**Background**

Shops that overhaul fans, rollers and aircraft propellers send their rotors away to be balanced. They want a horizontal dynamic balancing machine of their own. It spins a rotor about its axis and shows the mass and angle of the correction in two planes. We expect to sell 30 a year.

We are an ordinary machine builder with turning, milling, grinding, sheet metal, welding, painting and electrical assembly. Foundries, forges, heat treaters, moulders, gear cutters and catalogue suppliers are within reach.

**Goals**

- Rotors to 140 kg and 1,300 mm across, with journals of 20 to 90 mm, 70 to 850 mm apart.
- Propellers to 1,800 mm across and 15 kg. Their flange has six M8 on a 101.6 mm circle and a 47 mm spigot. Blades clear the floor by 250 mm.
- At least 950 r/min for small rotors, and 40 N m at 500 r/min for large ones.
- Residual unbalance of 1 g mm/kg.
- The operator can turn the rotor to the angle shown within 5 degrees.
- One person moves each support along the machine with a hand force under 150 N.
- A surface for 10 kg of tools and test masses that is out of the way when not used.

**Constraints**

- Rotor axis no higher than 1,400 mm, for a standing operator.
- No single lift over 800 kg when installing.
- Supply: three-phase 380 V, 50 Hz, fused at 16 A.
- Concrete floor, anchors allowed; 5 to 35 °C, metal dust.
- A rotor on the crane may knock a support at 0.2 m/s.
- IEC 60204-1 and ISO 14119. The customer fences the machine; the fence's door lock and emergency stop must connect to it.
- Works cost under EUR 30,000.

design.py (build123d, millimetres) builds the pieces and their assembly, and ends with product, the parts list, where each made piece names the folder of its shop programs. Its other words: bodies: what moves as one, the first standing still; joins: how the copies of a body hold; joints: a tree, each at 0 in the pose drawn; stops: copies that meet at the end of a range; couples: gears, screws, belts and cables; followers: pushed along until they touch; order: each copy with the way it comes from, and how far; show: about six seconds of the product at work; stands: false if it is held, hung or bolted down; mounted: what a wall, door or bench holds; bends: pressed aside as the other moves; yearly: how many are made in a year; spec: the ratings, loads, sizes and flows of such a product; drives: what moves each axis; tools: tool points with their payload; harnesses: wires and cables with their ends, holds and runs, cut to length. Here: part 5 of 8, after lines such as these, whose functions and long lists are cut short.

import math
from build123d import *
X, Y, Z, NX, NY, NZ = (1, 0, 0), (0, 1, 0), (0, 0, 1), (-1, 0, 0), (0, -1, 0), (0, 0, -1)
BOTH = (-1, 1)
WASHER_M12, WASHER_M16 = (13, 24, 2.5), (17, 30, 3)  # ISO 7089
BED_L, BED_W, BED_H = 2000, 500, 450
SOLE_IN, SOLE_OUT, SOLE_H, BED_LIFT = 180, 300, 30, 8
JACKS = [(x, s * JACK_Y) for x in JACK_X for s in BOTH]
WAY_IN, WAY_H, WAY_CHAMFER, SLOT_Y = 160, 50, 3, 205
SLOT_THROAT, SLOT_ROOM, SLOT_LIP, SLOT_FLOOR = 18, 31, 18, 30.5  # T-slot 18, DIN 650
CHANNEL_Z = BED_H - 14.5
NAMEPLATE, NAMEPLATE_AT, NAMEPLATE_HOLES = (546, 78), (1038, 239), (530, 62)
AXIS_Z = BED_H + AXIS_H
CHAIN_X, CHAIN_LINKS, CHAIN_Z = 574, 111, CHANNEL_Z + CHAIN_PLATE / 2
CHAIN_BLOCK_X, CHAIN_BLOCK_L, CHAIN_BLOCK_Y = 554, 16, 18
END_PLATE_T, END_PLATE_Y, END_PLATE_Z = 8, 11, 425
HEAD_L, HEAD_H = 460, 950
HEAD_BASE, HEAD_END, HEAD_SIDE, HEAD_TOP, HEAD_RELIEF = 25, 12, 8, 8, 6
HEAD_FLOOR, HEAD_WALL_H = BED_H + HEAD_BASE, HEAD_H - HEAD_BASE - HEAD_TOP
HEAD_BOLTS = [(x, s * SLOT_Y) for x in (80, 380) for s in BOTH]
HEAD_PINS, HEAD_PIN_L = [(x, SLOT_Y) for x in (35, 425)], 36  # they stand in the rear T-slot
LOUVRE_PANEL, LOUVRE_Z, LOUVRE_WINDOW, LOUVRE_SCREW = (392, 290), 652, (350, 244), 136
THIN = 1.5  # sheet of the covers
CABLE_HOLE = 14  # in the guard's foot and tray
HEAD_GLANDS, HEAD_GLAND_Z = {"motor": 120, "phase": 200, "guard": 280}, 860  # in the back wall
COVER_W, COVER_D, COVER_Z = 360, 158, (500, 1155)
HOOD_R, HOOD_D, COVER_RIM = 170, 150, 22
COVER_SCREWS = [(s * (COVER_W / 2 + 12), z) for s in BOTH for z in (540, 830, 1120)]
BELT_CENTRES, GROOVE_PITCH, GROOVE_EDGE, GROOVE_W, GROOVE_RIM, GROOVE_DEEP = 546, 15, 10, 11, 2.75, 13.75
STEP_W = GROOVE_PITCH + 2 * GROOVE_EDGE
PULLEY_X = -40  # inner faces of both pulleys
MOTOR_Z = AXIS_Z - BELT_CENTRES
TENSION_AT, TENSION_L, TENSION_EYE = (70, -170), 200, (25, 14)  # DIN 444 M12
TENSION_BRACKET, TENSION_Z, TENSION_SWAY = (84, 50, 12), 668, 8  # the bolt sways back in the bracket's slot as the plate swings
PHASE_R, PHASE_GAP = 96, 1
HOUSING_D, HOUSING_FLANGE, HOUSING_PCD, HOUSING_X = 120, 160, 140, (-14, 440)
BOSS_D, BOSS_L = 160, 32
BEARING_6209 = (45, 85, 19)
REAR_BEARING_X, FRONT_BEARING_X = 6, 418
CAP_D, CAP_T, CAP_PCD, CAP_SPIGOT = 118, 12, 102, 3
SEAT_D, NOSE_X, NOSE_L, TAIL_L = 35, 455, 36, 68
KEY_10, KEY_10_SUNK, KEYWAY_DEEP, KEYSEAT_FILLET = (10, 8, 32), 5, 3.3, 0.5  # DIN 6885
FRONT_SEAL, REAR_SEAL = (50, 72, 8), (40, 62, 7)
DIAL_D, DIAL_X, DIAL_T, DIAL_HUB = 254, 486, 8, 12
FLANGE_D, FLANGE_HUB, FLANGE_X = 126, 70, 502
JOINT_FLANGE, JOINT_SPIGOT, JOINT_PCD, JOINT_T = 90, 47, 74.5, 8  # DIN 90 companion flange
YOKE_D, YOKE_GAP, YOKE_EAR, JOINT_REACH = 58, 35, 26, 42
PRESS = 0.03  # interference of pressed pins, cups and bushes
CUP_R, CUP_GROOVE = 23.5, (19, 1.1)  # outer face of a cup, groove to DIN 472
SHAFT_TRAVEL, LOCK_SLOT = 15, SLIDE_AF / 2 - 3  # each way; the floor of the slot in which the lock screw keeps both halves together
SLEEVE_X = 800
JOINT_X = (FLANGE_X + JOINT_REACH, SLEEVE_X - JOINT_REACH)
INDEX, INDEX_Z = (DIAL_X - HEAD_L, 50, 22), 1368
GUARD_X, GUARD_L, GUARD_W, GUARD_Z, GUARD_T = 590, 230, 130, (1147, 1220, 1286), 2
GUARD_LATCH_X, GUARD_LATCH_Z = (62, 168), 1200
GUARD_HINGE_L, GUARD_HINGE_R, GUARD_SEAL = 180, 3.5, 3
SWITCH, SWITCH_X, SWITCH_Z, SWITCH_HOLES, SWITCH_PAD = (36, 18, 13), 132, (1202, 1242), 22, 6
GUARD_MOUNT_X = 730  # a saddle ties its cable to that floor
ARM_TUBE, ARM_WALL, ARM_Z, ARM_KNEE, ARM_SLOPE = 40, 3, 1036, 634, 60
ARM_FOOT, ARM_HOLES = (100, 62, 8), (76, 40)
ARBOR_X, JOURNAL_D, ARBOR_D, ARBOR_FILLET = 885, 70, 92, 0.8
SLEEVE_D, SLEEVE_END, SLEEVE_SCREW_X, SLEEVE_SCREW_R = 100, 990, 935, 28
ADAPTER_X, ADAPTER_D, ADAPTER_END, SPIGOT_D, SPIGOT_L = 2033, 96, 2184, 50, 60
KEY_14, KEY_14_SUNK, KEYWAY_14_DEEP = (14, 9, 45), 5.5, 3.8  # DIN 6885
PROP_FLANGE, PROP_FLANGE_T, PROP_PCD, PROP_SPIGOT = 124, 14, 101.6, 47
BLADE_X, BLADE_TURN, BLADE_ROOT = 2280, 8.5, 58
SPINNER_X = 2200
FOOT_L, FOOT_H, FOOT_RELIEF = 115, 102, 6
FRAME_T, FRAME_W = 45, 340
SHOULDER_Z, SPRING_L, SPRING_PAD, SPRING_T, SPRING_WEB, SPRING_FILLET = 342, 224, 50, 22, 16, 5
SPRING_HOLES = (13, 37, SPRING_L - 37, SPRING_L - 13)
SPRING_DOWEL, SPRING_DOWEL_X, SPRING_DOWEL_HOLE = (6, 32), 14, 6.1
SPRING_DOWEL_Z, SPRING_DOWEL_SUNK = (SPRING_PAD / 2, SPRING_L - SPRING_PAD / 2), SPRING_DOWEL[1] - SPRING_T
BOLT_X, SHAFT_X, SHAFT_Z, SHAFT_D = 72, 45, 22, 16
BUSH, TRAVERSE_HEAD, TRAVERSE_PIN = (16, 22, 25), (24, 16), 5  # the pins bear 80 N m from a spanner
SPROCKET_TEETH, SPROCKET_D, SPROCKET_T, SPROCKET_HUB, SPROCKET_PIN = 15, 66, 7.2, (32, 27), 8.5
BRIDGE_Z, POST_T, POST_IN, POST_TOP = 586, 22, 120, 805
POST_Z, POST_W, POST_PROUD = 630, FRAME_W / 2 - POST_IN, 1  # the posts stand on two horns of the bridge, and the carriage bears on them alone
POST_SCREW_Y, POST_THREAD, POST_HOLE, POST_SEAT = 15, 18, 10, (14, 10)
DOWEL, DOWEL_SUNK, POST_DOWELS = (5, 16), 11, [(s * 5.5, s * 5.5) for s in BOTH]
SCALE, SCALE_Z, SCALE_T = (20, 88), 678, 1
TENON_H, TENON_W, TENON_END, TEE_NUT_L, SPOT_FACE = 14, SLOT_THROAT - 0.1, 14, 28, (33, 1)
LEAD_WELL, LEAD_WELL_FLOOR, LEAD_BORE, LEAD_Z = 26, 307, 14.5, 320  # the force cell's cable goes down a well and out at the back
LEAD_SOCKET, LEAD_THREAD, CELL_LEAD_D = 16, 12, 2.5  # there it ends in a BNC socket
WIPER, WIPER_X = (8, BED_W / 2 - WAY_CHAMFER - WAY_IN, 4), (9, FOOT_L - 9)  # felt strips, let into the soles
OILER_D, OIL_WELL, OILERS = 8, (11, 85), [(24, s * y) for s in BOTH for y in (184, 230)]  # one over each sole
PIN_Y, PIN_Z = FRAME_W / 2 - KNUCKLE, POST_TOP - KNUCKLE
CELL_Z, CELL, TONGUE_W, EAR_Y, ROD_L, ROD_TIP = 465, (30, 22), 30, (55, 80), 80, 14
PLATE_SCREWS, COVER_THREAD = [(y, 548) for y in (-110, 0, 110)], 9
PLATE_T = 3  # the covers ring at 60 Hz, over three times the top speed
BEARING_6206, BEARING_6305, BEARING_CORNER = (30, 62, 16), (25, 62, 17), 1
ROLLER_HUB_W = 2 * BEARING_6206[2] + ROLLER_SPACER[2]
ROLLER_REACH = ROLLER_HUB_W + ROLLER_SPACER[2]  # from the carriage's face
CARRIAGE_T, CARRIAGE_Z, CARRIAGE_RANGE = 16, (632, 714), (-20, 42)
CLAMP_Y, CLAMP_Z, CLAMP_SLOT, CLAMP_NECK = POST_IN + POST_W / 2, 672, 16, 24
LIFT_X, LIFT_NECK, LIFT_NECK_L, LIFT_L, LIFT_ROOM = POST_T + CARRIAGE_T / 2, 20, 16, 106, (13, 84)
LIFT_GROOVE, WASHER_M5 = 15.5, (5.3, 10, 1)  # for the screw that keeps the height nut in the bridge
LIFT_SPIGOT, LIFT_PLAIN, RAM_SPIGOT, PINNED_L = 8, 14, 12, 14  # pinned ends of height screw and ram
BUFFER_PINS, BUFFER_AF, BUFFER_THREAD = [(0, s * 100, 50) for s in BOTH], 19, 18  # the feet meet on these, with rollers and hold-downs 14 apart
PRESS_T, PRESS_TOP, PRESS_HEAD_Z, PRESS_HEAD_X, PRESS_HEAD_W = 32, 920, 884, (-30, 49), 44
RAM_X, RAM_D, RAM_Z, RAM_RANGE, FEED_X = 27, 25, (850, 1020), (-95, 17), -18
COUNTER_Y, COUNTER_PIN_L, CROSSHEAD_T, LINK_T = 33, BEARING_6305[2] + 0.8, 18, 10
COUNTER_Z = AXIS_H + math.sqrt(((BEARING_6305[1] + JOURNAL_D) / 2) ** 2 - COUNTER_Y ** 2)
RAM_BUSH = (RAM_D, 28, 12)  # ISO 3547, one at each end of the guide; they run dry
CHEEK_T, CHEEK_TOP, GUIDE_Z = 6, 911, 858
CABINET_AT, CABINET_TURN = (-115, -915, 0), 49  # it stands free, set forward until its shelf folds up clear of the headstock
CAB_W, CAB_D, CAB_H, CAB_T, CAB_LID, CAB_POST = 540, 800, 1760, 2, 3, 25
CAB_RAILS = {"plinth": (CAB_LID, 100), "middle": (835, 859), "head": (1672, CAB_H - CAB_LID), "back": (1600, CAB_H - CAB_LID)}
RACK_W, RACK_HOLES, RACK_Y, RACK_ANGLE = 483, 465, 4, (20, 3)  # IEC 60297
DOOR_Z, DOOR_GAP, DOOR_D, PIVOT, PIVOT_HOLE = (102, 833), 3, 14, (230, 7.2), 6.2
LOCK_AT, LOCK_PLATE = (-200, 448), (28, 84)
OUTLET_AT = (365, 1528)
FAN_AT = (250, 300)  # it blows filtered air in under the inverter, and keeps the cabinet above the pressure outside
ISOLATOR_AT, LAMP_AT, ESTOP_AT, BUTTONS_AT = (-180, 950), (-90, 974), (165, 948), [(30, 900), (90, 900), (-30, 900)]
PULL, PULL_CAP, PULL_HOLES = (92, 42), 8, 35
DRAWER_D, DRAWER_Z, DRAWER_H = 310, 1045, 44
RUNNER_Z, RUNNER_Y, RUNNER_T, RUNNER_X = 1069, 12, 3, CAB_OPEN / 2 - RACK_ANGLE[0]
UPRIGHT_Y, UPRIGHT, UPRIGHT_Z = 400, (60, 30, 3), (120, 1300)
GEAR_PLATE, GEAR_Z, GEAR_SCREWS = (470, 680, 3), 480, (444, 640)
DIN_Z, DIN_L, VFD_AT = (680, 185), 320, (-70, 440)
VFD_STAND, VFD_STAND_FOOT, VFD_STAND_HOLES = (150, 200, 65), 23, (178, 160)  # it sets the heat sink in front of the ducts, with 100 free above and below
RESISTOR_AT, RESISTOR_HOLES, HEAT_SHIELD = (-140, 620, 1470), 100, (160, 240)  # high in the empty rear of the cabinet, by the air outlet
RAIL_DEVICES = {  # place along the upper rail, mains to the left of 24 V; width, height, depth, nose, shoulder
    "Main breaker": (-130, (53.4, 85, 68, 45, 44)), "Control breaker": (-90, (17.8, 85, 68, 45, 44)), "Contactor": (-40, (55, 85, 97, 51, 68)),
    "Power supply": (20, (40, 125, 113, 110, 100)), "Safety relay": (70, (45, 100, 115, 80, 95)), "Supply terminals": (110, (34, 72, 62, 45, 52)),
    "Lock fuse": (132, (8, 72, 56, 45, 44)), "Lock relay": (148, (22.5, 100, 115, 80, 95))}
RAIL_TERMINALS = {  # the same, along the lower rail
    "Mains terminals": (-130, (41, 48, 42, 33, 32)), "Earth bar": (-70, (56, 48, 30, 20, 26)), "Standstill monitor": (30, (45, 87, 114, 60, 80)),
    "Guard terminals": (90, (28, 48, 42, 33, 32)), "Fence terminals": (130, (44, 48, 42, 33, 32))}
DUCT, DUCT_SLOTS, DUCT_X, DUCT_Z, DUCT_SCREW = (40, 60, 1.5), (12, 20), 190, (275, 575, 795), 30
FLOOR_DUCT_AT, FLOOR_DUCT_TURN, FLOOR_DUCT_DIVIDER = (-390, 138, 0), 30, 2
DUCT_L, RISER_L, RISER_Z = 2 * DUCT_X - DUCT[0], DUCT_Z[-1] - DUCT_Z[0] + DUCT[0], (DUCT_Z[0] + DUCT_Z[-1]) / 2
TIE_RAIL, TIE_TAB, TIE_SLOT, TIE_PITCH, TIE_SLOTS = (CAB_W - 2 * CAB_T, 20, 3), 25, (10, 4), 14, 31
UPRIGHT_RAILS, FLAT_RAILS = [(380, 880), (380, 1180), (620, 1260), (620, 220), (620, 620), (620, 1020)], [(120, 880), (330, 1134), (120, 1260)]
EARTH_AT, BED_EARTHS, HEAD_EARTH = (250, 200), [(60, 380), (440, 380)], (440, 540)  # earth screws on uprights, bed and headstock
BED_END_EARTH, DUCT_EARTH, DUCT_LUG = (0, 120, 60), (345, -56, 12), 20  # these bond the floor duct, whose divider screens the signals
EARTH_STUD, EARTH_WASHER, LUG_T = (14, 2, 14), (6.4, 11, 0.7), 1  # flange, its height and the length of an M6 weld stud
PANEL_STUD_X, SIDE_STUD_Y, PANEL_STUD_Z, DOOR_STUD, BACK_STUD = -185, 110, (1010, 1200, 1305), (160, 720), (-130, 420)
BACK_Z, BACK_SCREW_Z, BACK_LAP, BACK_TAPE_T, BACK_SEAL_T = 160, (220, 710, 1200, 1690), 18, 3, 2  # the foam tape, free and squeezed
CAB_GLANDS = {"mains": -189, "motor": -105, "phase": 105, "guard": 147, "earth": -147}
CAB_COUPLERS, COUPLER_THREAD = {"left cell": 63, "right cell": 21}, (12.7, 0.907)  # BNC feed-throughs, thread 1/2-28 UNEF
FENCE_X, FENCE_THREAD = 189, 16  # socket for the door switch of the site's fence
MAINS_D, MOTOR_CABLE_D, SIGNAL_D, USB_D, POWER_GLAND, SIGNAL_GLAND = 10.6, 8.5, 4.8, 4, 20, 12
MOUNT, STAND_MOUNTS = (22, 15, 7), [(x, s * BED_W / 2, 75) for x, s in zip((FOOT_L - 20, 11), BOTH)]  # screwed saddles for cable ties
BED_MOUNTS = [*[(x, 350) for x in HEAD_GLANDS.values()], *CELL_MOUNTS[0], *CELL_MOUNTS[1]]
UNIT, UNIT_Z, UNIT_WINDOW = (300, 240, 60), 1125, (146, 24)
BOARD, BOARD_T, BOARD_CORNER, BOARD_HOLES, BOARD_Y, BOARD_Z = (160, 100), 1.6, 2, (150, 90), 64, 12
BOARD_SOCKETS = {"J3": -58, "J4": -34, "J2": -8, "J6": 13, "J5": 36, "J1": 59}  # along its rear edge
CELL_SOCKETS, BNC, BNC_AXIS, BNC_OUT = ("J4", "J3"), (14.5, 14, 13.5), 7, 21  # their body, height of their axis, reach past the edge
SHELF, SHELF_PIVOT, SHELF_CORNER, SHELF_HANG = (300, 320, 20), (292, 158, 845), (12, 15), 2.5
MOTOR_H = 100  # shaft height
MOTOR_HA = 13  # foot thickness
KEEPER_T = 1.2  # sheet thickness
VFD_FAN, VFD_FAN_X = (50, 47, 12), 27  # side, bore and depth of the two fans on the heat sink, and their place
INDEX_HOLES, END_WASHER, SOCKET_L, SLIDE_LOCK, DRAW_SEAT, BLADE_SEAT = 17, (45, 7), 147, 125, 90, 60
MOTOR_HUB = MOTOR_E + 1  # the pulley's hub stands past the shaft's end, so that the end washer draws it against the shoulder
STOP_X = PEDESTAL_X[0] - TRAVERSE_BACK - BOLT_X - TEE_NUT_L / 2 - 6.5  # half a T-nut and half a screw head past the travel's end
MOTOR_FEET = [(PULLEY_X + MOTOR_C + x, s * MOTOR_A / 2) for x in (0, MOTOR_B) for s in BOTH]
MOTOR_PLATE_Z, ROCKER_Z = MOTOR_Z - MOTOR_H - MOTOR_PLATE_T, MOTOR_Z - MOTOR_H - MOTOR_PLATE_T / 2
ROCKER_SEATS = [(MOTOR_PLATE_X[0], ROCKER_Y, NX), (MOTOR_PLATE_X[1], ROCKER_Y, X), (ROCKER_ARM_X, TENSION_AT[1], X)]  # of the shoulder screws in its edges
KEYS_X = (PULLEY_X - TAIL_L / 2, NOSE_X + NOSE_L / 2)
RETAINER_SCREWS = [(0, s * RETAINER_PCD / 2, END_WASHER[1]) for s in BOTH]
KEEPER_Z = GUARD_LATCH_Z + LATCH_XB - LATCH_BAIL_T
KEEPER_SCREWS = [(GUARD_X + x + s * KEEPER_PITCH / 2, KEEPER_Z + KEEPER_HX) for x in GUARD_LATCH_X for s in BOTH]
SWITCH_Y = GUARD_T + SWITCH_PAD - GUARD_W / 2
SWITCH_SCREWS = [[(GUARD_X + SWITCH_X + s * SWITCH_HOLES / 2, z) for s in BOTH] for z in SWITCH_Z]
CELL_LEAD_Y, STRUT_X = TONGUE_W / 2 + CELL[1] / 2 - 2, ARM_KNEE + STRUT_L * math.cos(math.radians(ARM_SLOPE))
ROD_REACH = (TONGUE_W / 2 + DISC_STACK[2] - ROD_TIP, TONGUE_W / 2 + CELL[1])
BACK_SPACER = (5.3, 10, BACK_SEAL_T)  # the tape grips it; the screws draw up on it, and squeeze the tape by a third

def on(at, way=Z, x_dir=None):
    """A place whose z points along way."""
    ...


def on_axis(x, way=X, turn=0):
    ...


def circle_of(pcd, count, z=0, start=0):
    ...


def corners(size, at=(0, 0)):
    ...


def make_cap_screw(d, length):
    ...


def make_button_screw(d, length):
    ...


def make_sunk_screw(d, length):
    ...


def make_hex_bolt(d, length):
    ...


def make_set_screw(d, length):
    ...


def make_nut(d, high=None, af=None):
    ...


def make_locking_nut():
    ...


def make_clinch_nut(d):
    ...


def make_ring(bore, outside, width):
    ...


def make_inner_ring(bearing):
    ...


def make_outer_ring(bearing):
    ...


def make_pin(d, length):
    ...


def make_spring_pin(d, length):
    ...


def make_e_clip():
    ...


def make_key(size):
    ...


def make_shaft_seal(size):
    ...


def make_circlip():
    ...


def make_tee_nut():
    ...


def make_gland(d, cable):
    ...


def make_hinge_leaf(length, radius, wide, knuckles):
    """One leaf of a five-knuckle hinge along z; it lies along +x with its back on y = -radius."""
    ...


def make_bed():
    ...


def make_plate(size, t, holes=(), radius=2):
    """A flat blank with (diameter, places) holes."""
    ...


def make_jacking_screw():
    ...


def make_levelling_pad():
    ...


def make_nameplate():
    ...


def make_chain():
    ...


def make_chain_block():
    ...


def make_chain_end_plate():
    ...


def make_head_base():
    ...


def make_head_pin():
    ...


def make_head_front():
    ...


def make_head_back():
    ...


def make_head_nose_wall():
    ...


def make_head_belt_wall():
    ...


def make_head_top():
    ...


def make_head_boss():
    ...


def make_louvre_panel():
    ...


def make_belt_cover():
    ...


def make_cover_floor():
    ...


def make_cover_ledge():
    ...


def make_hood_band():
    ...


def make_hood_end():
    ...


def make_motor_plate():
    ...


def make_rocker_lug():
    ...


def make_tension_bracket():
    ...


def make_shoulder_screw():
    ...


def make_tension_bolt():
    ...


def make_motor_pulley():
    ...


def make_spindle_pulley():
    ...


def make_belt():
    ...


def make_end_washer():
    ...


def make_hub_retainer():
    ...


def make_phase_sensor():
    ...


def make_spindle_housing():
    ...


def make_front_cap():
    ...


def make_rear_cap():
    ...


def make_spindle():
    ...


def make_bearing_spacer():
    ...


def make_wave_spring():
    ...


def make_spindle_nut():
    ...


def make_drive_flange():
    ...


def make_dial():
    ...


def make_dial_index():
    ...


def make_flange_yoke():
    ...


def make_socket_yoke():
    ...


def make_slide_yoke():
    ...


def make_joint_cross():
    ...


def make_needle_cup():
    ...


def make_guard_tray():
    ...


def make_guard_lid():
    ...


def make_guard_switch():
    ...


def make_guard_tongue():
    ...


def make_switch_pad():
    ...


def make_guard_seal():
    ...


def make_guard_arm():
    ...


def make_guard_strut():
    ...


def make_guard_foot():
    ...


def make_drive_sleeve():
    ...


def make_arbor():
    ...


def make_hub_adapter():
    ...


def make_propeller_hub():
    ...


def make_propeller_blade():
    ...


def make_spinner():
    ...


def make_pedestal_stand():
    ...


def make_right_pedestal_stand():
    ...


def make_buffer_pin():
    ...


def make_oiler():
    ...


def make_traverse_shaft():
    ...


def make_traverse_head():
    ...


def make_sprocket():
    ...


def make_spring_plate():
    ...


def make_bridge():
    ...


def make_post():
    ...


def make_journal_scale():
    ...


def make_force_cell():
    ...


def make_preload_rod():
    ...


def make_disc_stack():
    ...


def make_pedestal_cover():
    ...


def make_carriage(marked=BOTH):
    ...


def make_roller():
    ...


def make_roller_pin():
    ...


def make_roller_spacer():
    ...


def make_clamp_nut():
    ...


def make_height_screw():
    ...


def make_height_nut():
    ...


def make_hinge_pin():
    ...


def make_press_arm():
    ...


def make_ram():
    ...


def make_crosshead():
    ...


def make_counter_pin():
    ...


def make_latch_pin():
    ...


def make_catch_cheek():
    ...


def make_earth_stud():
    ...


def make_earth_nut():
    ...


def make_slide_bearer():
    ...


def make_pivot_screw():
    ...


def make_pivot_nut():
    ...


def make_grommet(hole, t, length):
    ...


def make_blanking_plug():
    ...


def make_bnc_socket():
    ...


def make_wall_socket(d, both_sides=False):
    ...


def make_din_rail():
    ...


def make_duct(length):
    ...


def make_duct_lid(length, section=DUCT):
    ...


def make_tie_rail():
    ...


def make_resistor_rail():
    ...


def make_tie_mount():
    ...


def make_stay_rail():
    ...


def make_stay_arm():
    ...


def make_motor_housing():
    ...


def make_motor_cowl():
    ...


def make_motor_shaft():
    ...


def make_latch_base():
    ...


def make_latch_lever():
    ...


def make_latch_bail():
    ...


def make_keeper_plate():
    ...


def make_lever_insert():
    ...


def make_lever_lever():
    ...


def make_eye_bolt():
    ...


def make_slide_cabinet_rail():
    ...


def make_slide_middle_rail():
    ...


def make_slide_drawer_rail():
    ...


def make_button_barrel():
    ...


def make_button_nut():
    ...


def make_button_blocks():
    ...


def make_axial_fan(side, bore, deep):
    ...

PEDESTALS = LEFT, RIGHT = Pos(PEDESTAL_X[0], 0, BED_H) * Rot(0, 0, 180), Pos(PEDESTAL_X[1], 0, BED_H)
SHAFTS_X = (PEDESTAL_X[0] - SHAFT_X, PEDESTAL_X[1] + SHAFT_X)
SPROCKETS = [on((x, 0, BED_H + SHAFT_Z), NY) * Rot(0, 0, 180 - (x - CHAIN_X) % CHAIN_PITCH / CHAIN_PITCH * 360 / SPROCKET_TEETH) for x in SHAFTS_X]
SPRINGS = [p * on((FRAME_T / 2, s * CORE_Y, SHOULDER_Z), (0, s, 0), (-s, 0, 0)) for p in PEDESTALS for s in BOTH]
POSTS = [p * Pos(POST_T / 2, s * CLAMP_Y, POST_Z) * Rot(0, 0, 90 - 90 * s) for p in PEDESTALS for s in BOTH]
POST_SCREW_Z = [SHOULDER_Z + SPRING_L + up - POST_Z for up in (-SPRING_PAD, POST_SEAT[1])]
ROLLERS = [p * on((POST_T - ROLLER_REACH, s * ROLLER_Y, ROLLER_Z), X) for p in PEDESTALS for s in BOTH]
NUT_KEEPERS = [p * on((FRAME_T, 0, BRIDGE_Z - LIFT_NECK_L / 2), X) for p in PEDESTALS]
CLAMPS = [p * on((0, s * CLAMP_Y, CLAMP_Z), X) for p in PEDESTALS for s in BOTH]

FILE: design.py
LEVERS = [p * Pos(0, 0, POST_T + CARRIAGE_T) * Rot(0, 0, turn) for p, turn in zip(CLAMPS, (-90, -28, -65, -65))]
FACES = [(p * on((x, 0, 0), way, (0, way[0], 0))) for p in PEDESTALS for x, way in ((0, NX), (FRAME_T, X))]
HINGES = [p * on((0, s * PIN_Y, PIN_Z), X) for p, s in ((LEFT, -1), (RIGHT, 1), (RIGHT, -1))]
CHEEK_FACES = [RIGHT * on((x, 0, 0), way, (0, way[0], 0)) for x, way in ((-CHEEK_T, NX), (POST_T + CHEEK_T, X))]
FEED = LEFT * Pos(FEED_X, 0, RAM_Z[1]) * Rot(0, 0, 175)
WALLS = [on((HEAD_L / 2, -BED_W / 2, 0), NY), on((HEAD_L, 0, 0), X), on((HEAD_L / 2, BED_W / 2, 0), Y, NX)]
NOSE_WALL, BELT_WALL = WALLS[1], on((0, 0, 0), NX, NY)
MOTOR = Pos(PULLEY_X, 0, MOTOR_Z - MOTOR_H) * Rot(0, 0, 180)
MOTOR_END = on((PULLEY_X, 0, MOTOR_Z), NX, Z)
ROCKER_PINS = [on((x, y, ROCKER_Z), way) for x, y, way in ROCKER_SEATS]
TENSION_FACES = [on((*TENSION_AT, z), way) for z, way in ((TENSION_Z, NZ), (TENSION_Z + TENSION_BRACKET[2], Z))]
SPINDLE, SPINDLE_TAIL = on_axis(0, X, 90), on((PULLEY_X, 0, AXIS_Z), NX, Z)
RETAINERS = [SPINDLE_TAIL * Pos(0, 0, 2 * STEP_W), SPINDLE * Pos(0, 0, NOSE_X + NOSE_L + 1)]
PHASE_SENSOR = on((PULLEY_X + 8 + PHASE_GAP, 0, AXIS_Z - PHASE_R), NX)
CAPS = [on_axis(HOUSING_X[1]), on_axis(HOUSING_X[0], NX)]
FLANGE_YOKES = [on_axis(JOINT_X[0], X, 90), on_axis(JOINT_X[1], NX, 90)]
TRUNNION_WAYS = [(x, way) for x in JOINT_X for way in (Y, NY, Z, NZ)]
TRUNNIONS = [on((x, 0, AXIS_Z), way) for x, way in TRUNNION_WAYS]
PROPELLER = on_axis(0, X, 90 - BLADE_TURN)
LATCHES = [on((GUARD_X + x, -GUARD_W / 2, GUARD_LATCH_Z), NY, Z) for x in GUARD_LATCH_X]
LID_HINGE = (GUARD_X + GUARD_L / 2, GUARD_W / 2 + GUARD_HINGE_R, GUARD_Z[1])
CABINET = Pos(CABINET_AT) * Rot(0, 0, CABINET_TURN)
FRONT, PANEL_BACK, PANEL_FACE, GEAR = (CABINET * on((0, y, 0), NY) for y in (0, RACK_Y, RACK_Y - CAB_T, UPRIGHT_Y - GEAR_PLATE[2]))
REAR, OVER = CABINET * on((0, CAB_D, 0), Y, NX), Rot(180, 0, 0)
PIVOTS = [CABINET * on((*PIVOT, z), way) for z, way in ((CAB_RAILS["plinth"][1], Z), (CAB_RAILS["middle"][0], NZ))]
LOCK = FRONT * Pos(*LOCK_AT, 2) * Rot(0, 0, 180)
ISOLATOR, ESTOP, LAMP, *BUTTONS = (PANEL_FACE * Pos(x, z) for x, z in (ISOLATOR_AT, ESTOP_AT, LAMP_AT, *BUTTONS_AT))
SLIDES = [CABINET * on((s * RUNNER_X, RUNNER_Y, RUNNER_Z), (-s, 0, 0), NY) for s in BOTH]

CHASSIS, DRAWER = CABINET * Pos(0, RACK_Y + UNIT[1] / 2, UNIT_Z), CABINET * Pos(0, RACK_Y + DRAWER_D / 2, DRAWER_Z)
SHELF_HINGE = CABINET * Pos(SHELF_PIVOT)
SHELF_HUNG = SHELF_HINGE * Rot(0, -SHELF_HANG, 0)
VENTS = [CABINET * on((s * CAB_W / 2, *at), (s, 0, 0), (0, s, 0)) for s, at in zip(BOTH, (OUTLET_AT, FAN_AT))]
GLAND_Z = (BACK_Z + CAB_LID) / 2
GLANDS = [REAR * Pos(-x, GLAND_Z) for x in CAB_GLANDS.values()]
HEAD_ENTRIES = [on((x, BED_W / 2, HEAD_GLAND_Z), Y) for x in HEAD_GLANDS.values()]
NOSE_ENTRY, GUARD_FLOOR = on((HEAD_L - HEAD_END, 0, ARM_Z), NX), GUARD_Z[0] + GUARD_T
COUPLERS = [REAR * Pos(-x, GLAND_Z) for x in CAB_COUPLERS.values()]
STAND_SOCKETS = [p * on((FRAME_T / 2, s * FRAME_W / 2, LEAD_Z), (0, s, 0)) for p, s in zip(PEDESTALS, BOTH)]
FENCE = REAR * Pos(-FENCE_X, GLAND_Z)
BNC_SOCKETS = [CHASSIS * Pos(BOARD_SOCKETS[reference], BOARD_Y + BOARD[1] / 2, BOARD_Z + BOARD_T) for reference in CELL_SOCKETS]
ON_RAIL = {name: GEAR * Pos(x, z) for devices, z in zip((RAIL_DEVICES, RAIL_TERMINALS), DIN_Z) for name, (x, _) in devices.items()}
DUCTS, RISERS = [GEAR * Pos(0, z) for z in DUCT_Z], [GEAR * Pos(s * DUCT_X, RISER_Z) * Rot(0, 0, 90) for s in BOTH]
FLOOR_RUN = Pos(FLOOR_DUCT_AT) * Rot(0, 0, FLOOR_DUCT_TURN)
VFD, RESISTOR = GEAR * Pos(*VFD_AT, VFD_STAND[2]), CABINET * on(RESISTOR_AT, Y, NX) * Pos(0, 0, TIE_RAIL[2] / 2 + THIN)
EARTH_SCREWS = [  # each wire leaves along its place's x
    *[CABINET * on((s * EARTH_AT[0], UPRIGHT_Y, EARTH_AT[1]), NY, Z) for s in BOTH],
    *[on((x, BED_W / 2, z), Y, way) for (x, z), way in zip((*BED_EARTHS, HEAD_EARTH), (NZ, Z, NZ))],
    on(BED_END_EARTH, NX), FLOOR_RUN * on(DUCT_EARTH, Z, NY)]
BONDS = {  # a stud on each loose panel, and one on the cabinet's side
    **{name: (on((PANEL_STUD_X, RACK_Y, z), Y, NX), on((CAB_T - CAB_W / 2, SIDE_STUD_Y, z), X, NY))
       for name, z in zip(("Control panel", "Blank panel", "Screen panel"), PANEL_STUD_Z)},
    "Back panel": (on((BACK_STUD[0], CAB_D + BACK_SEAL_T, BACK_STUD[1]), NY, NZ), on((CAB_T - CAB_W / 2, CAB_D - SIDE_STUD_Y, BACK_STUD[1]), X, NZ)),
    "Door": (on((DOOR_STUD[0], CAB_T, DOOR_STUD[1]), Y, NZ), on((CAB_W / 2 - CAB_T, SIDE_STUD_Y, DOOR_STUD[1]), NX, NZ))}
EARTH_STUDS = [CABINET * pair[k] for k in range(2) for pair in BONDS.values()]
TIE_RAILS = [*[CABINET * on((0, y, z), NY) for y, z in UPRIGHT_RAILS], *[CABINET * Pos(0, y, z) for y, z in FLAT_RAILS]]
MOUNTS = [*[on((x, BED_W / 2, z), Y, Z if x < HEAD_L - 100 else X) for x, z in BED_MOUNTS],
          *[p * on(at, (0, s, 0), Z) for p, at, s in zip(PEDESTALS, STAND_MOUNTS, BOTH)], on((GUARD_MOUNT_X, 0, GUARD_FLOOR), Z, NX)]

if __name__ == "__main__":
    button_screw_m3x8 = make_button_screw(3, 8)
    jacking_screw = make_jacking_screw()
    levelling_pad = make_levelling_pad()
    cap_screw_m8x12 = make_cap_screw(8, 12)
    cap_screw_m6x20 = make_cap_screw(6, 20)
    button_screw_m6x20 = make_button_screw(6, 20)
    nut_m6 = make_nut(6)
    head_pin = make_head_pin()
    hex_bolt_m16x50 = make_hex_bolt(16, 50)
    tee_nut = make_tee_nut()
    louvre_panel = make_louvre_panel()
    button_screw_m5x8 = make_button_screw(5, 8)
    motor_gland = make_gland(POWER_GLAND, MOTOR_CABLE_D)
    signal_gland = make_gland(SIGNAL_GLAND, SIGNAL_D)
    button_screw_m6x12 = make_button_screw(6, 12)
    shoulder_screw = make_shoulder_screw()
    nut_m12 = make_nut(12)
    hex_bolt_m10x45 = make_hex_bolt(10, 45)
    motor_nut = make_nut(10)
    belt = make_belt()
    hub_retainer = make_hub_retainer()
    sunk_screw_m6x20 = make_sunk_screw(6, 20)
    cap_screw_m8x25 = make_cap_screw(8, 25)
    cap_screw_m6x16 = make_cap_screw(6, 16)
    spindle_bearing_inner = make_inner_ring(BEARING_6209)
    spindle_bearing_outer = make_outer_ring(BEARING_6209)
    spindle_key = make_key(KEY_10)
    cap_screw_m4x30 = make_cap_screw(4, 30)
    flange_yoke = make_flange_yoke()
    cap_screw_m8x16 = make_cap_screw(8, 16)
    joint_cross = make_joint_cross()
    needle_cup = make_needle_cup()
    cup_circlip = make_circlip()
    cap_screw_m8x20 = make_cap_screw(8, 20)
    button_screw_m4x12 = make_button_screw(4, 12)
    button_screw_m4x16 = make_button_screw(4, 16)
    switch_pad = make_switch_pad()
    latch_base = make_latch_base()
    latch_lever = make_latch_lever()
    latch_bail = make_latch_bail()
    latch_keeper = make_keeper_plate()
    button_screw_m4x6 = make_button_screw(4, 6)
    cap_screw_m8x30 = make_cap_screw(8, 30)
    propeller_blade = make_propeller_blade()
    cell_socket = make_wall_socket(LEAD_SOCKET)
    buffer_pin = make_buffer_pin()
    cap_screw_m16x130 = make_cap_screw(16, 130)
    traverse_bush = make_ring(BUSH[0], BUSH[1] + PRESS, BUSH[2])
    traverse_shaft = make_traverse_shaft()
    sprocket = make_sprocket()
    sprocket_pin = make_spring_pin(TRAVERSE_PIN, 30)
    traverse_head = make_traverse_head()
    traverse_head_pin = make_spring_pin(TRAVERSE_PIN, 24)
    spigot_pin = make_spring_pin(3, 16)
    washer_m16 = make_ring(*WASHER_M16)
    nut_m16 = make_nut(16)
    spring_plate = make_spring_plate()
    cap_screw_m10x30 = make_cap_screw(10, 30)
    spring_dowel = make_pin(SPRING_DOWEL[0] + 0.01, SPRING_DOWEL[1])
    bridge = make_bridge()
    post = make_post()
    post_dowel = make_pin(DOWEL[0] + 0.01, DOWEL[1])
    cap_screw_m8x130 = make_cap_screw(8, 130)
    cap_screw_m8x70 = make_cap_screw(8, 70)
    journal_scale = make_journal_scale()
    force_cell = make_force_cell()
    preload_rod = make_preload_rod()
    disc_stack = make_disc_stack()
    button_screw_m5x10 = make_button_screw(5, 10)
    washer_m12 = make_ring(*WASHER_M12)
    ram_bush = make_ring(*RAM_BUSH)
    rod_nut = make_nut(12, 6)
    pedestal_cover = make_pedestal_cover()
    carriage = make_carriage()
    roller = make_roller()
    roller_bearing_inner = make_inner_ring(BEARING_6206)
    roller_bearing_outer = make_outer_ring(BEARING_6206)
    roller_spacer = make_roller_spacer()
    roller_pin = make_roller_pin()
    clamp_nut = make_clamp_nut()
    clamping_lever_stud = make_lever_insert()
    clamping_lever = make_lever_lever()
    height_screw = make_height_screw()
    height_nut = make_height_nut()
    washer_m5 = make_ring(*WASHER_M5)
    hinge_pin = make_hinge_pin()
    hinge_clip = make_e_clip()
    counter_roller_inner = make_inner_ring(BEARING_6305)
    counter_roller_outer = make_outer_ring(BEARING_6305)
    counter_roller_shim = make_ring(25, 35, 1)
    counter_roller_pin = make_counter_pin()
    catch_cheek = make_catch_cheek()
    button_screw_m5x12 = make_button_screw(5, 12)
    slide_bearer = make_slide_bearer()
    roof_nut = make_nut(12, 10, 19)
    eye_bolt = make_eye_bolt()
    clinch_nut_m5 = make_clinch_nut(5)
    clinch_nut_m6 = make_clinch_nut(6)
    nut_m4 = make_nut(4)
    locking_nut_m4 = make_locking_nut()
    button_screw_m4x10 = make_button_screw(4, 10)
    back_spacer = make_ring(*BACK_SPACER)
    power_gland_nut = make_nut(POWER_GLAND, 4, 24)
    signal_gland_nut = make_nut(SIGNAL_GLAND, 4, 15)
    cell_coupler = make_wall_socket(COUPLER_THREAD[0], both_sides=True)
    coupler_nut = make_nut(COUPLER_THREAD[0], 3, 16)
    pivot_nut = make_pivot_nut()
    stay_rail = make_stay_rail()
    stay_arm = make_stay_arm()
    pivot_screw = make_pivot_screw()
    button_screw_m6x10 = make_button_screw(6, 10)
    button_screw_m4x8 = make_button_screw(4, 8)
    board_standoff = make_ring(3, 4.2, BOARD_Z)
    pull_cap = make_plate((PULL_CAP, PULL[1] + 4), 14)
    slide_outer_rail = make_slide_cabinet_rail()
    slide_middle_rail = make_slide_middle_rail()
    slide_inner_rail = make_slide_drawer_rail()
    button_barrel = make_button_barrel()
    button_nut = make_button_nut()
    button_contacts = make_button_blocks()
    legend_plate = make_plate((27, 12), 1)
    blanking_plug = make_blanking_plug()
    din_rail = make_din_rail()
    duct = make_duct(DUCT_L)
    duct_lid = make_duct_lid(DUCT_L)
    tie_rail = make_tie_rail()
    resistor_rail = make_resistor_rail()
    tie_mount = make_tie_mount()
    way_wiper = make_plate(WIPER[:2], WIPER[2], radius=0)
    oiler = make_oiler()
    bnc_socket = make_bnc_socket()
    riser_lid = make_duct_lid(RISER_L)
    earth_lock_washer = make_ring(*EARTH_WASHER)
    hex_bolt_m6x12 = make_hex_bolt(6, 12)
    earth_stud = make_earth_stud()
    earth_nut = make_earth_nut()
    inverter_fan = make_axial_fan(*VFD_FAN)
    assembly = Compound(children=[
        Location() * make_bed(),  # Bed-1
        on((NAMEPLATE_AT[0], -BED_W / 2, NAMEPLATE_AT[1]), NY) * make_nameplate(),  # Nameplate-1
        *[on((x, -BED_W / 2 - THIN, z), NY) * button_screw_m3x8 for x, z in corners(NAMEPLATE_HOLES, NAMEPLATE_AT)],  # Nameplate screw
        *[Pos(x, y, SOLE_H) * jacking_screw for x, y in JACKS],  # Jacking screw
        *[Pos(x, y) * levelling_pad for x, y in JACKS],  # Levelling pad
        *[Pos(STOP_X, s * SLOT_Y, BED_H - SLOT_FLOOR) * cap_screw_m8x12 for s in BOTH],  # Stop screw
        Pos(CHAIN_X, 0, CHAIN_Z) * make_chain(),  # Chain-1
        Pos(CHAIN_BLOCK_X, 0, CHANNEL_Z) * make_chain_block(),  # Chain block-1
        *[Pos(CHAIN_BLOCK_X, s * CHAIN_BLOCK_Y, CHANNEL_Z + 8) * cap_screw_m6x20 for s in BOTH],  # Chain block screw
        on((BED_L, 0, CHAIN_Z), X) * make_chain_end_plate(),  # Chain end plate-1
        *[on((BED_L + END_PLATE_T, s * END_PLATE_Y, END_PLATE_Z), X) * button_screw_m6x20 for s in BOTH],  # End plate screw
        *[on((x, 0, CHAIN_Z), way) * nut_m6 for x, way in ((CHAIN_BLOCK_X - CHAIN_BLOCK_L / 2, NX), (BED_L + END_PLATE_T, X))],  # Chain nut
        Pos(0, 0, BED_H) * make_head_base(),  # Head base-1
        WALLS[0] * Pos(0, HEAD_FLOOR, -HEAD_SIDE) * make_head_front(),  # Head front-1
        NOSE_WALL * Pos(0, HEAD_FLOOR, -HEAD_END) * make_head_nose_wall(),  # Head nose wall-1
        WALLS[2] * Pos(0, HEAD_FLOOR, -HEAD_SIDE) * make_head_back(),  # Head back-1
        BELT_WALL * Pos(0, HEAD_FLOOR, -HEAD_END) * make_head_belt_wall(),  # Head belt wall-1
        Pos(HEAD_L / 2, 0, HEAD_FLOOR + HEAD_WALL_H) * make_head_top(),  # Head top-1
        on_axis(HEAD_L - HEAD_END - BOSS_L) * make_head_boss(),  # Head boss-1
        *[Pos(x, y, BED_H) * head_pin for x, y in HEAD_PINS],  # Head pin
        *[Pos(x, y, HEAD_FLOOR) * hex_bolt_m16x50 for x, y in HEAD_BOLTS],  # Head bolt
        *[Pos(x, y, BED_H - SLOT_LIP) * tee_nut for x, y in HEAD_BOLTS],  # Head T-nut
        *[p * Pos(0, LOUVRE_Z) * louvre_panel for p in WALLS],  # Louvre panel
        *[p * Pos(0, LOUVRE_Z + s * LOUVRE_SCREW, THIN) * button_screw_m5x8 for p in WALLS for s in BOTH],  # Louvre screw
        Pos(0, 0, COVER_Z[0]) * make_belt_cover(),  # Belt cover-1
        Pos(0, 0, COVER_Z[0]) * make_cover_floor(),  # Cover floor-1
        Pos(0, 0, COVER_Z[1] - THIN) * make_cover_ledge(),  # Cover ledge-1
        BELT_WALL * Pos(0, AXIS_Z) * make_hood_band(),  # Hood band-1
        BELT_WALL * Pos(0, AXIS_Z, HOOD_D - THIN) * make_hood_end(),  # Hood end-1
        *[BELT_WALL * Pos(y, z, THIN) * button_screw_m6x12 for y, z in COVER_SCREWS],  # Belt cover screw
        ROCKER_PINS[1] * Pos(0, 0, WASHER_M12[2]) * make_rocker_lug(),  # Rocker lug-1
        Pos(HEAD_END, TENSION_AT[1], TENSION_Z) * make_tension_bracket(),  # Tension bracket-1
        Pos(0, 0, MOTOR_PLATE_Z) * make_motor_plate(),  # Motor plate-1
        *[p * shoulder_screw for p in ROCKER_PINS],  # Rocker screw
        *[p * washer_m12 for p in ROCKER_PINS[:2]],  # Rocker washer
        Pos(*TENSION_AT, ROCKER_Z) * make_tension_bolt(),  # Tension bolt-1
        *[p * washer_m12 for p in TENSION_FACES],  # Tension washer
        *[p * Pos(0, 0, WASHER_M12[2]) * nut_m12 for p in TENSION_FACES],  # Tension nut
        *[on((x, y, MOTOR_PLATE_Z), NZ) * hex_bolt_m10x45 for x, y in MOTOR_FEET],  # Motor bolt
        *[Pos(x, y, MOTOR_Z - MOTOR_H + MOTOR_HA) * motor_nut for x, y in MOTOR_FEET],  # Motor nut
        MOTOR * make_motor_housing(),  # Motor housing-1
        MOTOR * make_motor_cowl(),  # Motor cowl-1
        MOTOR * make_motor_shaft(),  # Motor shaft-1
        MOTOR_END * make_motor_pulley(),  # Motor pulley-1
        SPINDLE_TAIL * make_spindle_pulley(),  # Spindle pulley-1
        *[MOTOR_END * Pos(0, 0, GROOVE_EDGE + k * GROOVE_PITCH) * belt for k in range(2)],  # Belt
        MOTOR_END * Pos(0, 0, MOTOR_HUB) * make_end_washer(),  # End washer-1
        MOTOR_END * Pos(0, 0, MOTOR_HUB + END_WASHER[1]) * make_sunk_screw(10, 25),  # End screw-1
        *[p * hub_retainer for p in RETAINERS],  # Hub retainer
        *[p * Pos(at) * sunk_screw_m6x20 for p in RETAINERS for at in RETAINER_SCREWS],  # Retainer screw
        SPINDLE_TAIL * Pos(-PHASE_R, 0) * OVER * make_cap_screw(8, 12),  # Phase flag-1
        PHASE_SENSOR * make_phase_sensor(),  # Phase sensor-1
        BELT_WALL * Pos(0, AXIS_Z - PHASE_R) * make_nut(12, 4, 17),  # Sensor nut-1
        on_axis(0) * make_spindle_housing(),  # Spindle housing-1
        *[on_axis(HOUSING_X[0], NX) * Pos(p) * cap_screw_m8x25 for p in circle_of(HOUSING_PCD, 6)],  # Housing screw
        CAPS[0] * make_front_cap(),  # Front cap-1
        CAPS[1] * make_rear_cap(),  # Rear cap-1
        *[cap * Pos(p) * cap_screw_m6x16 for cap in CAPS for p in circle_of(CAP_PCD, 4, CAP_T / 2, 45)],  # Cap screw
        CAPS[0] * Pos(0, 0, CAP_T) * OVER * make_shaft_seal(FRONT_SEAL),  # Front seal-1
        CAPS[1] * Pos(0, 0, CAP_T) * OVER * make_shaft_seal(REAR_SEAL),  # Rear seal-1
        SPINDLE * make_spindle(),  # Spindle-1
        *[on_axis(x) * spindle_bearing_inner for x in (FRONT_BEARING_X, REAR_BEARING_X)],  # Spindle bearing inner
        *[on_axis(x) * spindle_bearing_outer for x in (FRONT_BEARING_X, REAR_BEARING_X)],  # Spindle bearing outer
        on_axis(REAR_BEARING_X + BEARING_6209[2]) * make_bearing_spacer(),  # Bearing spacer-1
        on_axis(REAR_BEARING_X + BEARING_6209[2]) * make_wave_spring(),  # Wave spring-1
        on_axis(REAR_BEARING_X, NX) * make_spindle_nut(),  # Spindle nut-1
        *[SPINDLE * Pos(SEAT_D / 2 - KEY_10_SUNK, 0, x) * spindle_key for x in KEYS_X],  # Spindle key
        SPINDLE * Pos(0, 0, NOSE_X) * make_drive_flange(),  # Drive flange-1
        SPINDLE * Pos(0, 0, DIAL_X) * make_dial(),  # Dial-1
        Pos(DIAL_X - DIAL_T - DIAL_HUB / 2, 0, AXIS_Z + FLANGE_HUB / 2 + 10) * make_set_screw(6, 10),  # Dial screw-1
        NOSE_WALL * Pos(0, INDEX_Z) * make_dial_index(),  # Dial index-1
        *[NOSE_WALL * Pos(s * INDEX_HOLES, INDEX_Z, INDEX[0] - 4) * cap_screw_m4x30 for s in BOTH],  # Index screw
        *[p * flange_yoke for p in FLANGE_YOKES],  # Flange yoke
        *[p * Pos(q) * cap_screw_m8x16 for p in FLANGE_YOKES for q in circle_of(JOINT_PCD, 4, JOINT_T - JOINT_REACH, 45)],  # Flange screw
        on_axis(JOINT_X[0], NX, 180) * make_socket_yoke(),  # Socket yoke-1
        on_axis(JOINT_X[1]) * make_slide_yoke(),  # Slide yoke-1
        Pos(JOINT_X[0] + SLIDE_LOCK, 0, AXIS_Z + LOCK_SLOT + 12.05) * make_set_screw(8, 12),  # Slide lock screw-1
        *[on_axis(x) * joint_cross for x in JOINT_X],  # Joint cross
        *[p * Pos(0, 0, CUP_R) * needle_cup for p in TRUNNIONS],  # Needle cup
        *[p * Pos(0, 0, CUP_R) * cup_circlip for p in TRUNNIONS],  # Cup circlip
        NOSE_WALL * Pos(0, ARM_Z) * make_guard_foot(),  # Guard foot-1
        *[NOSE_WALL * Pos(y, z, ARM_FOOT[2]) * cap_screw_m8x20 for y, z in corners(ARM_HOLES, (0, ARM_Z))],  # Guard foot screw
        Pos(HEAD_L + ARM_FOOT[2], 0, ARM_Z) * make_guard_arm(),  # Guard arm-1
        Pos(ARM_KNEE, 0, ARM_Z) * Rot(0, -ARM_SLOPE, 0) * make_guard_strut(),  # Guard strut-1
        Pos(GUARD_X, 0, GUARD_Z[0]) * make_guard_tray(),  # Guard tray-1
        Pos(STRUT_X, 0, GUARD_FLOOR) * make_grommet(CABLE_HOLE, GUARD_T, 5),  # Guard grommet-1
        on((GUARD_MOUNT_X, 0, GUARD_Z[0]), NZ) * make_clinch_nut(4),  # Tie mount nut-1
        Pos(GUARD_X, 0, GUARD_Z[1]) * make_guard_lid(),  # Guard lid-1
        Pos(GUARD_X, -GUARD_W / 2, GUARD_Z[1]) * make_guard_seal(),  # Guard seal-1
        *[on((GUARD_X + SWITCH_X, SWITCH_Y - SWITCH_PAD, z), Y) * switch_pad for z in SWITCH_Z],  # Switch pad
        on((GUARD_X + SWITCH_X, SWITCH_Y, SWITCH_Z[0]), Y) * make_guard_switch(),  # Guard switch-1
        on((GUARD_X + SWITCH_X, SWITCH_Y, SWITCH_Z[1]), Y) * make_guard_tongue(),  # Guard tongue-1
        *[on((x, SWITCH_Y + SWITCH[2] - 2.5, z), Y) * button_screw_m4x16 for pair in SWITCH_SCREWS for x, z in pair],  # Guard switch screw
        on(LID_HINGE, NX, NZ) * make_hinge_leaf(GUARD_HINGE_L, GUARD_HINGE_R, 22, (-2, 0, 2)),  # Tray hinge leaf-1
        on(LID_HINGE, X, Z) * make_hinge_leaf(GUARD_HINGE_L, GUARD_HINGE_R, 22, (-1, 1)),  # Lid hinge leaf-1
        *[p * latch_base for p in LATCHES],  # Latch base
        *[p * latch_lever for p in LATCHES],  # Latch lever
        *[p * latch_bail for p in LATCHES],  # Latch bail
        *[p * Pos(KEEPER_Z - GUARD_LATCH_Z, 0) * latch_keeper for p in LATCHES],  # Latch keeper
        *[on((x, -GUARD_W / 2 - KEEPER_T, z), NY) * button_screw_m4x10 for x, z in KEEPER_SCREWS],  # Keeper screw
        *[on((x, GUARD_T - GUARD_W / 2, z), Y) * locking_nut_m4 for x, z in KEEPER_SCREWS],  # Keeper nut
        SPINDLE * Pos(0, 0, SLEEVE_X) * make_drive_sleeve(),  # Drive sleeve-1
        *[on((SLEEVE_SCREW_X, 0, AXIS_Z), way) * Pos(0, 0, SLEEVE_SCREW_R + 30) * cap_screw_m8x30 for way in (Z, NZ)],  # Driving screw
        SPINDLE * Pos(0, 0, ARBOR_X) * make_arbor(),  # Arbor-1
        SPINDLE * Pos(SPIGOT_D / 2 - KEY_14_SUNK, 0, ADAPTER_X + SPIGOT_L / 2) * make_key(KEY_14),  # Arbor key-1
        SPINDLE * Pos(0, 0, ADAPTER_X) * make_hub_adapter(),  # Hub adapter-1
        on_axis(ADAPTER_X + DRAW_SEAT) * make_cap_screw(16, 55),  # Draw screw-1
        *[SPINDLE * Pos(p) * OVER * cap_screw_m8x25 for p in circle_of(PROP_PCD, 6, ADAPTER_END - PROP_FLANGE_T)],  # Propeller bolt
        PROPELLER * Pos(0, 0, ADAPTER_END) * make_propeller_hub(),  # Propeller hub-1
        *[Pos(BLADE_X, 0, AXIS_Z) * Rot(-BLADE_TURN - 120 * k, 0, 0) * propeller_blade for k in range(3)],  # Propeller blade
        PROPELLER * Pos(0, 0, SPINNER_X) * Rot(0, 0, 60) * make_spinner(),  # Propeller spinner-1
        LEFT * make_pedestal_stand(),  # Pedestal stand-1
        RIGHT * make_right_pedestal_stand(),  # Right pedestal stand-1
        *[RIGHT * on(at, X) * buffer_pin for at in BUFFER_PINS],  # Buffer pin
        *[p * cell_socket for p in STAND_SOCKETS],  # Cell socket
        *[p * Pos(x, s * (WAY_IN + WIPER[1] / 2)) * way_wiper for p in PEDESTALS for x in WIPER_X for s in BOTH],  # Way wiper
        *[p * Pos(x, y, FOOT_H) * oiler for p in PEDESTALS for x, y in OILERS],  # Oiler
        *[p * Pos(BOLT_X, s * SLOT_Y, FOOT_H - SPOT_FACE[1]) * washer_m16 for p in PEDESTALS for s in BOTH],  # Pedestal washer
        *[p * Pos(BOLT_X, s * SLOT_Y, FOOT_H - SPOT_FACE[1] + 3) * cap_screw_m16x130 for p in PEDESTALS for s in BOTH],  # Pedestal bolt
        *[p * Pos(BOLT_X, s * SLOT_Y, -SLOT_LIP) * tee_nut for p in PEDESTALS for s in BOTH],  # Pedestal T-nut
        *[on((x, s * BED_W / 2, BED_H + SHAFT_Z), (0, -s, 0)) * traverse_bush for x in SHAFTS_X for s in BOTH],  # Traverse bush
        *[p * Pos(0, 0, BED_W / 2 + 0.5) * traverse_shaft for p in SPROCKETS],  # Traverse shaft
        *[p * Pos(0, 0, BED_W / 2 + 0.5) * traverse_head for p in SPROCKETS],  # Traverse head
        *[p * on((0, 0, BED_W / 2 + 0.5 + TRAVERSE_HEAD[1] / 2), Y) * traverse_head_pin for p in SPROCKETS],  # Traverse head pin
        *[p * sprocket for p in SPROCKETS],  # Sprocket

        *[p * on((0, 0, SPROCKET_PIN), X) * sprocket_pin for p in SPROCKETS],  # Sprocket pin
        *[p * spring_plate for p in SPRINGS],  # Spring plate
        *[p * Pos(0, y, SPRING_T - 10) * cap_screw_m10x30 for p in SPRINGS for y in SPRING_HOLES],  # Spring plate screw
        *[p * Pos(s * SPRING_DOWEL_X, y, -SPRING_DOWEL_SUNK) * spring_dowel for p in SPRINGS for y in SPRING_DOWEL_Z for s in BOTH],  # Bridge dowel
        *[p * bridge for p in PEDESTALS],  # Bridge
        *[p * post for p in POSTS],  # Post
        *[p * Pos(x, y, -DOWEL_SUNK) * post_dowel for p in POSTS for x, y in POST_DOWELS],  # Post dowel
        *[p * Pos(0, -POST_SCREW_Y, POST_SCREW_Z[0]) * OVER * cap_screw_m8x130 for p in POSTS],  # Inner post screw
        *[p * Pos(0, POST_SCREW_Y, POST_SCREW_Z[1]) * OVER * cap_screw_m8x70 for p in POSTS],  # Outer post screw
        *[p * on((0, POST_W / 2, SCALE_Z - POST_Z), Y, NX) * journal_scale for p in POSTS[1:3]],  # Journal scale
        *[p * on((FRAME_T / 2, TONGUE_W / 2, CELL_Z), Y, NZ) * force_cell for p in PEDESTALS],  # Force cell
        *[p * on((FRAME_T / 2, s * reach, CELL_Z), (0, s, 0)) * preload_rod for p in PEDESTALS for s, reach in zip(BOTH, ROD_REACH)],  # Preload rod
        *[p * on((FRAME_T / 2, -TONGUE_W / 2, CELL_Z), NY) * disc_stack for p in PEDESTALS],  # Disc stack
        *[p * on((FRAME_T / 2, s * EAR_Y[1], CELL_Z), (0, s, 0)) * rod_nut for p in PEDESTALS for s in BOTH],  # Rod nut
        *[p * Pos(0, SHOULDER_Z + SPRING_L / 2 + 2) * pedestal_cover for p in FACES],  # Pedestal cover
        *[p * Pos(y, z, PLATE_T) * button_screw_m5x10 for p in FACES for y, z in PLATE_SCREWS],  # Pedestal cover screw
        *[p * Pos(POST_T, 0, CLAMP_Z) * carriage for p in PEDESTALS],  # Carriage
        *[p * roller for p in ROLLERS],  # Roller
        *[p * Pos(0, 0, z) * roller_bearing_inner for p in ROLLERS for z in (0, ROLLER_HUB_W - BEARING_6206[2])],  # Roller bearing inner
        *[p * Pos(0, 0, z) * roller_bearing_outer for p in ROLLERS for z in (0, ROLLER_HUB_W - BEARING_6206[2])],  # Roller bearing outer
        *[p * Pos(0, 0, z) * roller_spacer for p in ROLLERS for z in (BEARING_6206[2], ROLLER_HUB_W)],  # Roller spacer
        *[p * roller_pin for p in ROLLERS],  # Roller pin
        *[p * Pos(0, 0, ROLLER_REACH + CARRIAGE_T) * washer_m16 for p in ROLLERS],  # Roller washer
        *[p * Pos(0, 0, ROLLER_REACH + CARRIAGE_T + WASHER_M16[2]) * nut_m16 for p in ROLLERS],  # Roller nut
        *[p * clamp_nut for p in CLAMPS],  # Clamp nut
        *[p * clamping_lever_stud for p in LEVERS],  # Clamping lever stud
        *[p * clamping_lever for p in LEVERS],  # Clamping lever
        *[p * Pos(LIFT_X, 0, CARRIAGE_Z[0]) * height_screw for p in PEDESTALS],  # Height screw
        *[p * on((LIFT_X, 0, CARRIAGE_Z[0] + PINNED_L / 2), X) * spigot_pin for p in PEDESTALS],  # Height screw pin
        *[p * Pos(LIFT_X, 0, BRIDGE_Z) * height_nut for p in PEDESTALS],  # Height nut
        *[p * Pos(0, 0, WASHER_M5[2]) * button_screw_m5x8 for p in NUT_KEEPERS],  # Nut keeper screw
        *[p * washer_m5 for p in NUT_KEEPERS],  # Nut keeper washer
        *[p * hinge_pin for p in HINGES],  # Hinge pin
        *[p * Pos(0, 0, POST_T + 0.12) * hinge_clip for p in HINGES],  # Hinge clip
        LEFT * make_press_arm(),  # Press arm-1
        *[LEFT * Pos(RAM_X, 0, z) * ram_bush for z in (PRESS_HEAD_Z, PRESS_TOP - RAM_BUSH[2])],  # Ram bush
        LEFT * on((POST_T, PIN_Y, PIN_Z), X) * make_latch_pin(),  # Latch pin-1
        LEFT * Pos(RAM_X, 0, RAM_Z[0]) * make_ram(),  # Ram-1
        LEFT * Pos(RAM_X - CROSSHEAD_T / 2, 0, COUNTER_Z) * make_crosshead(),  # Crosshead-1
        LEFT * on((RAM_X, 0, RAM_Z[0] - PINNED_L / 2), X) * spigot_pin,  # Crosshead pin-1
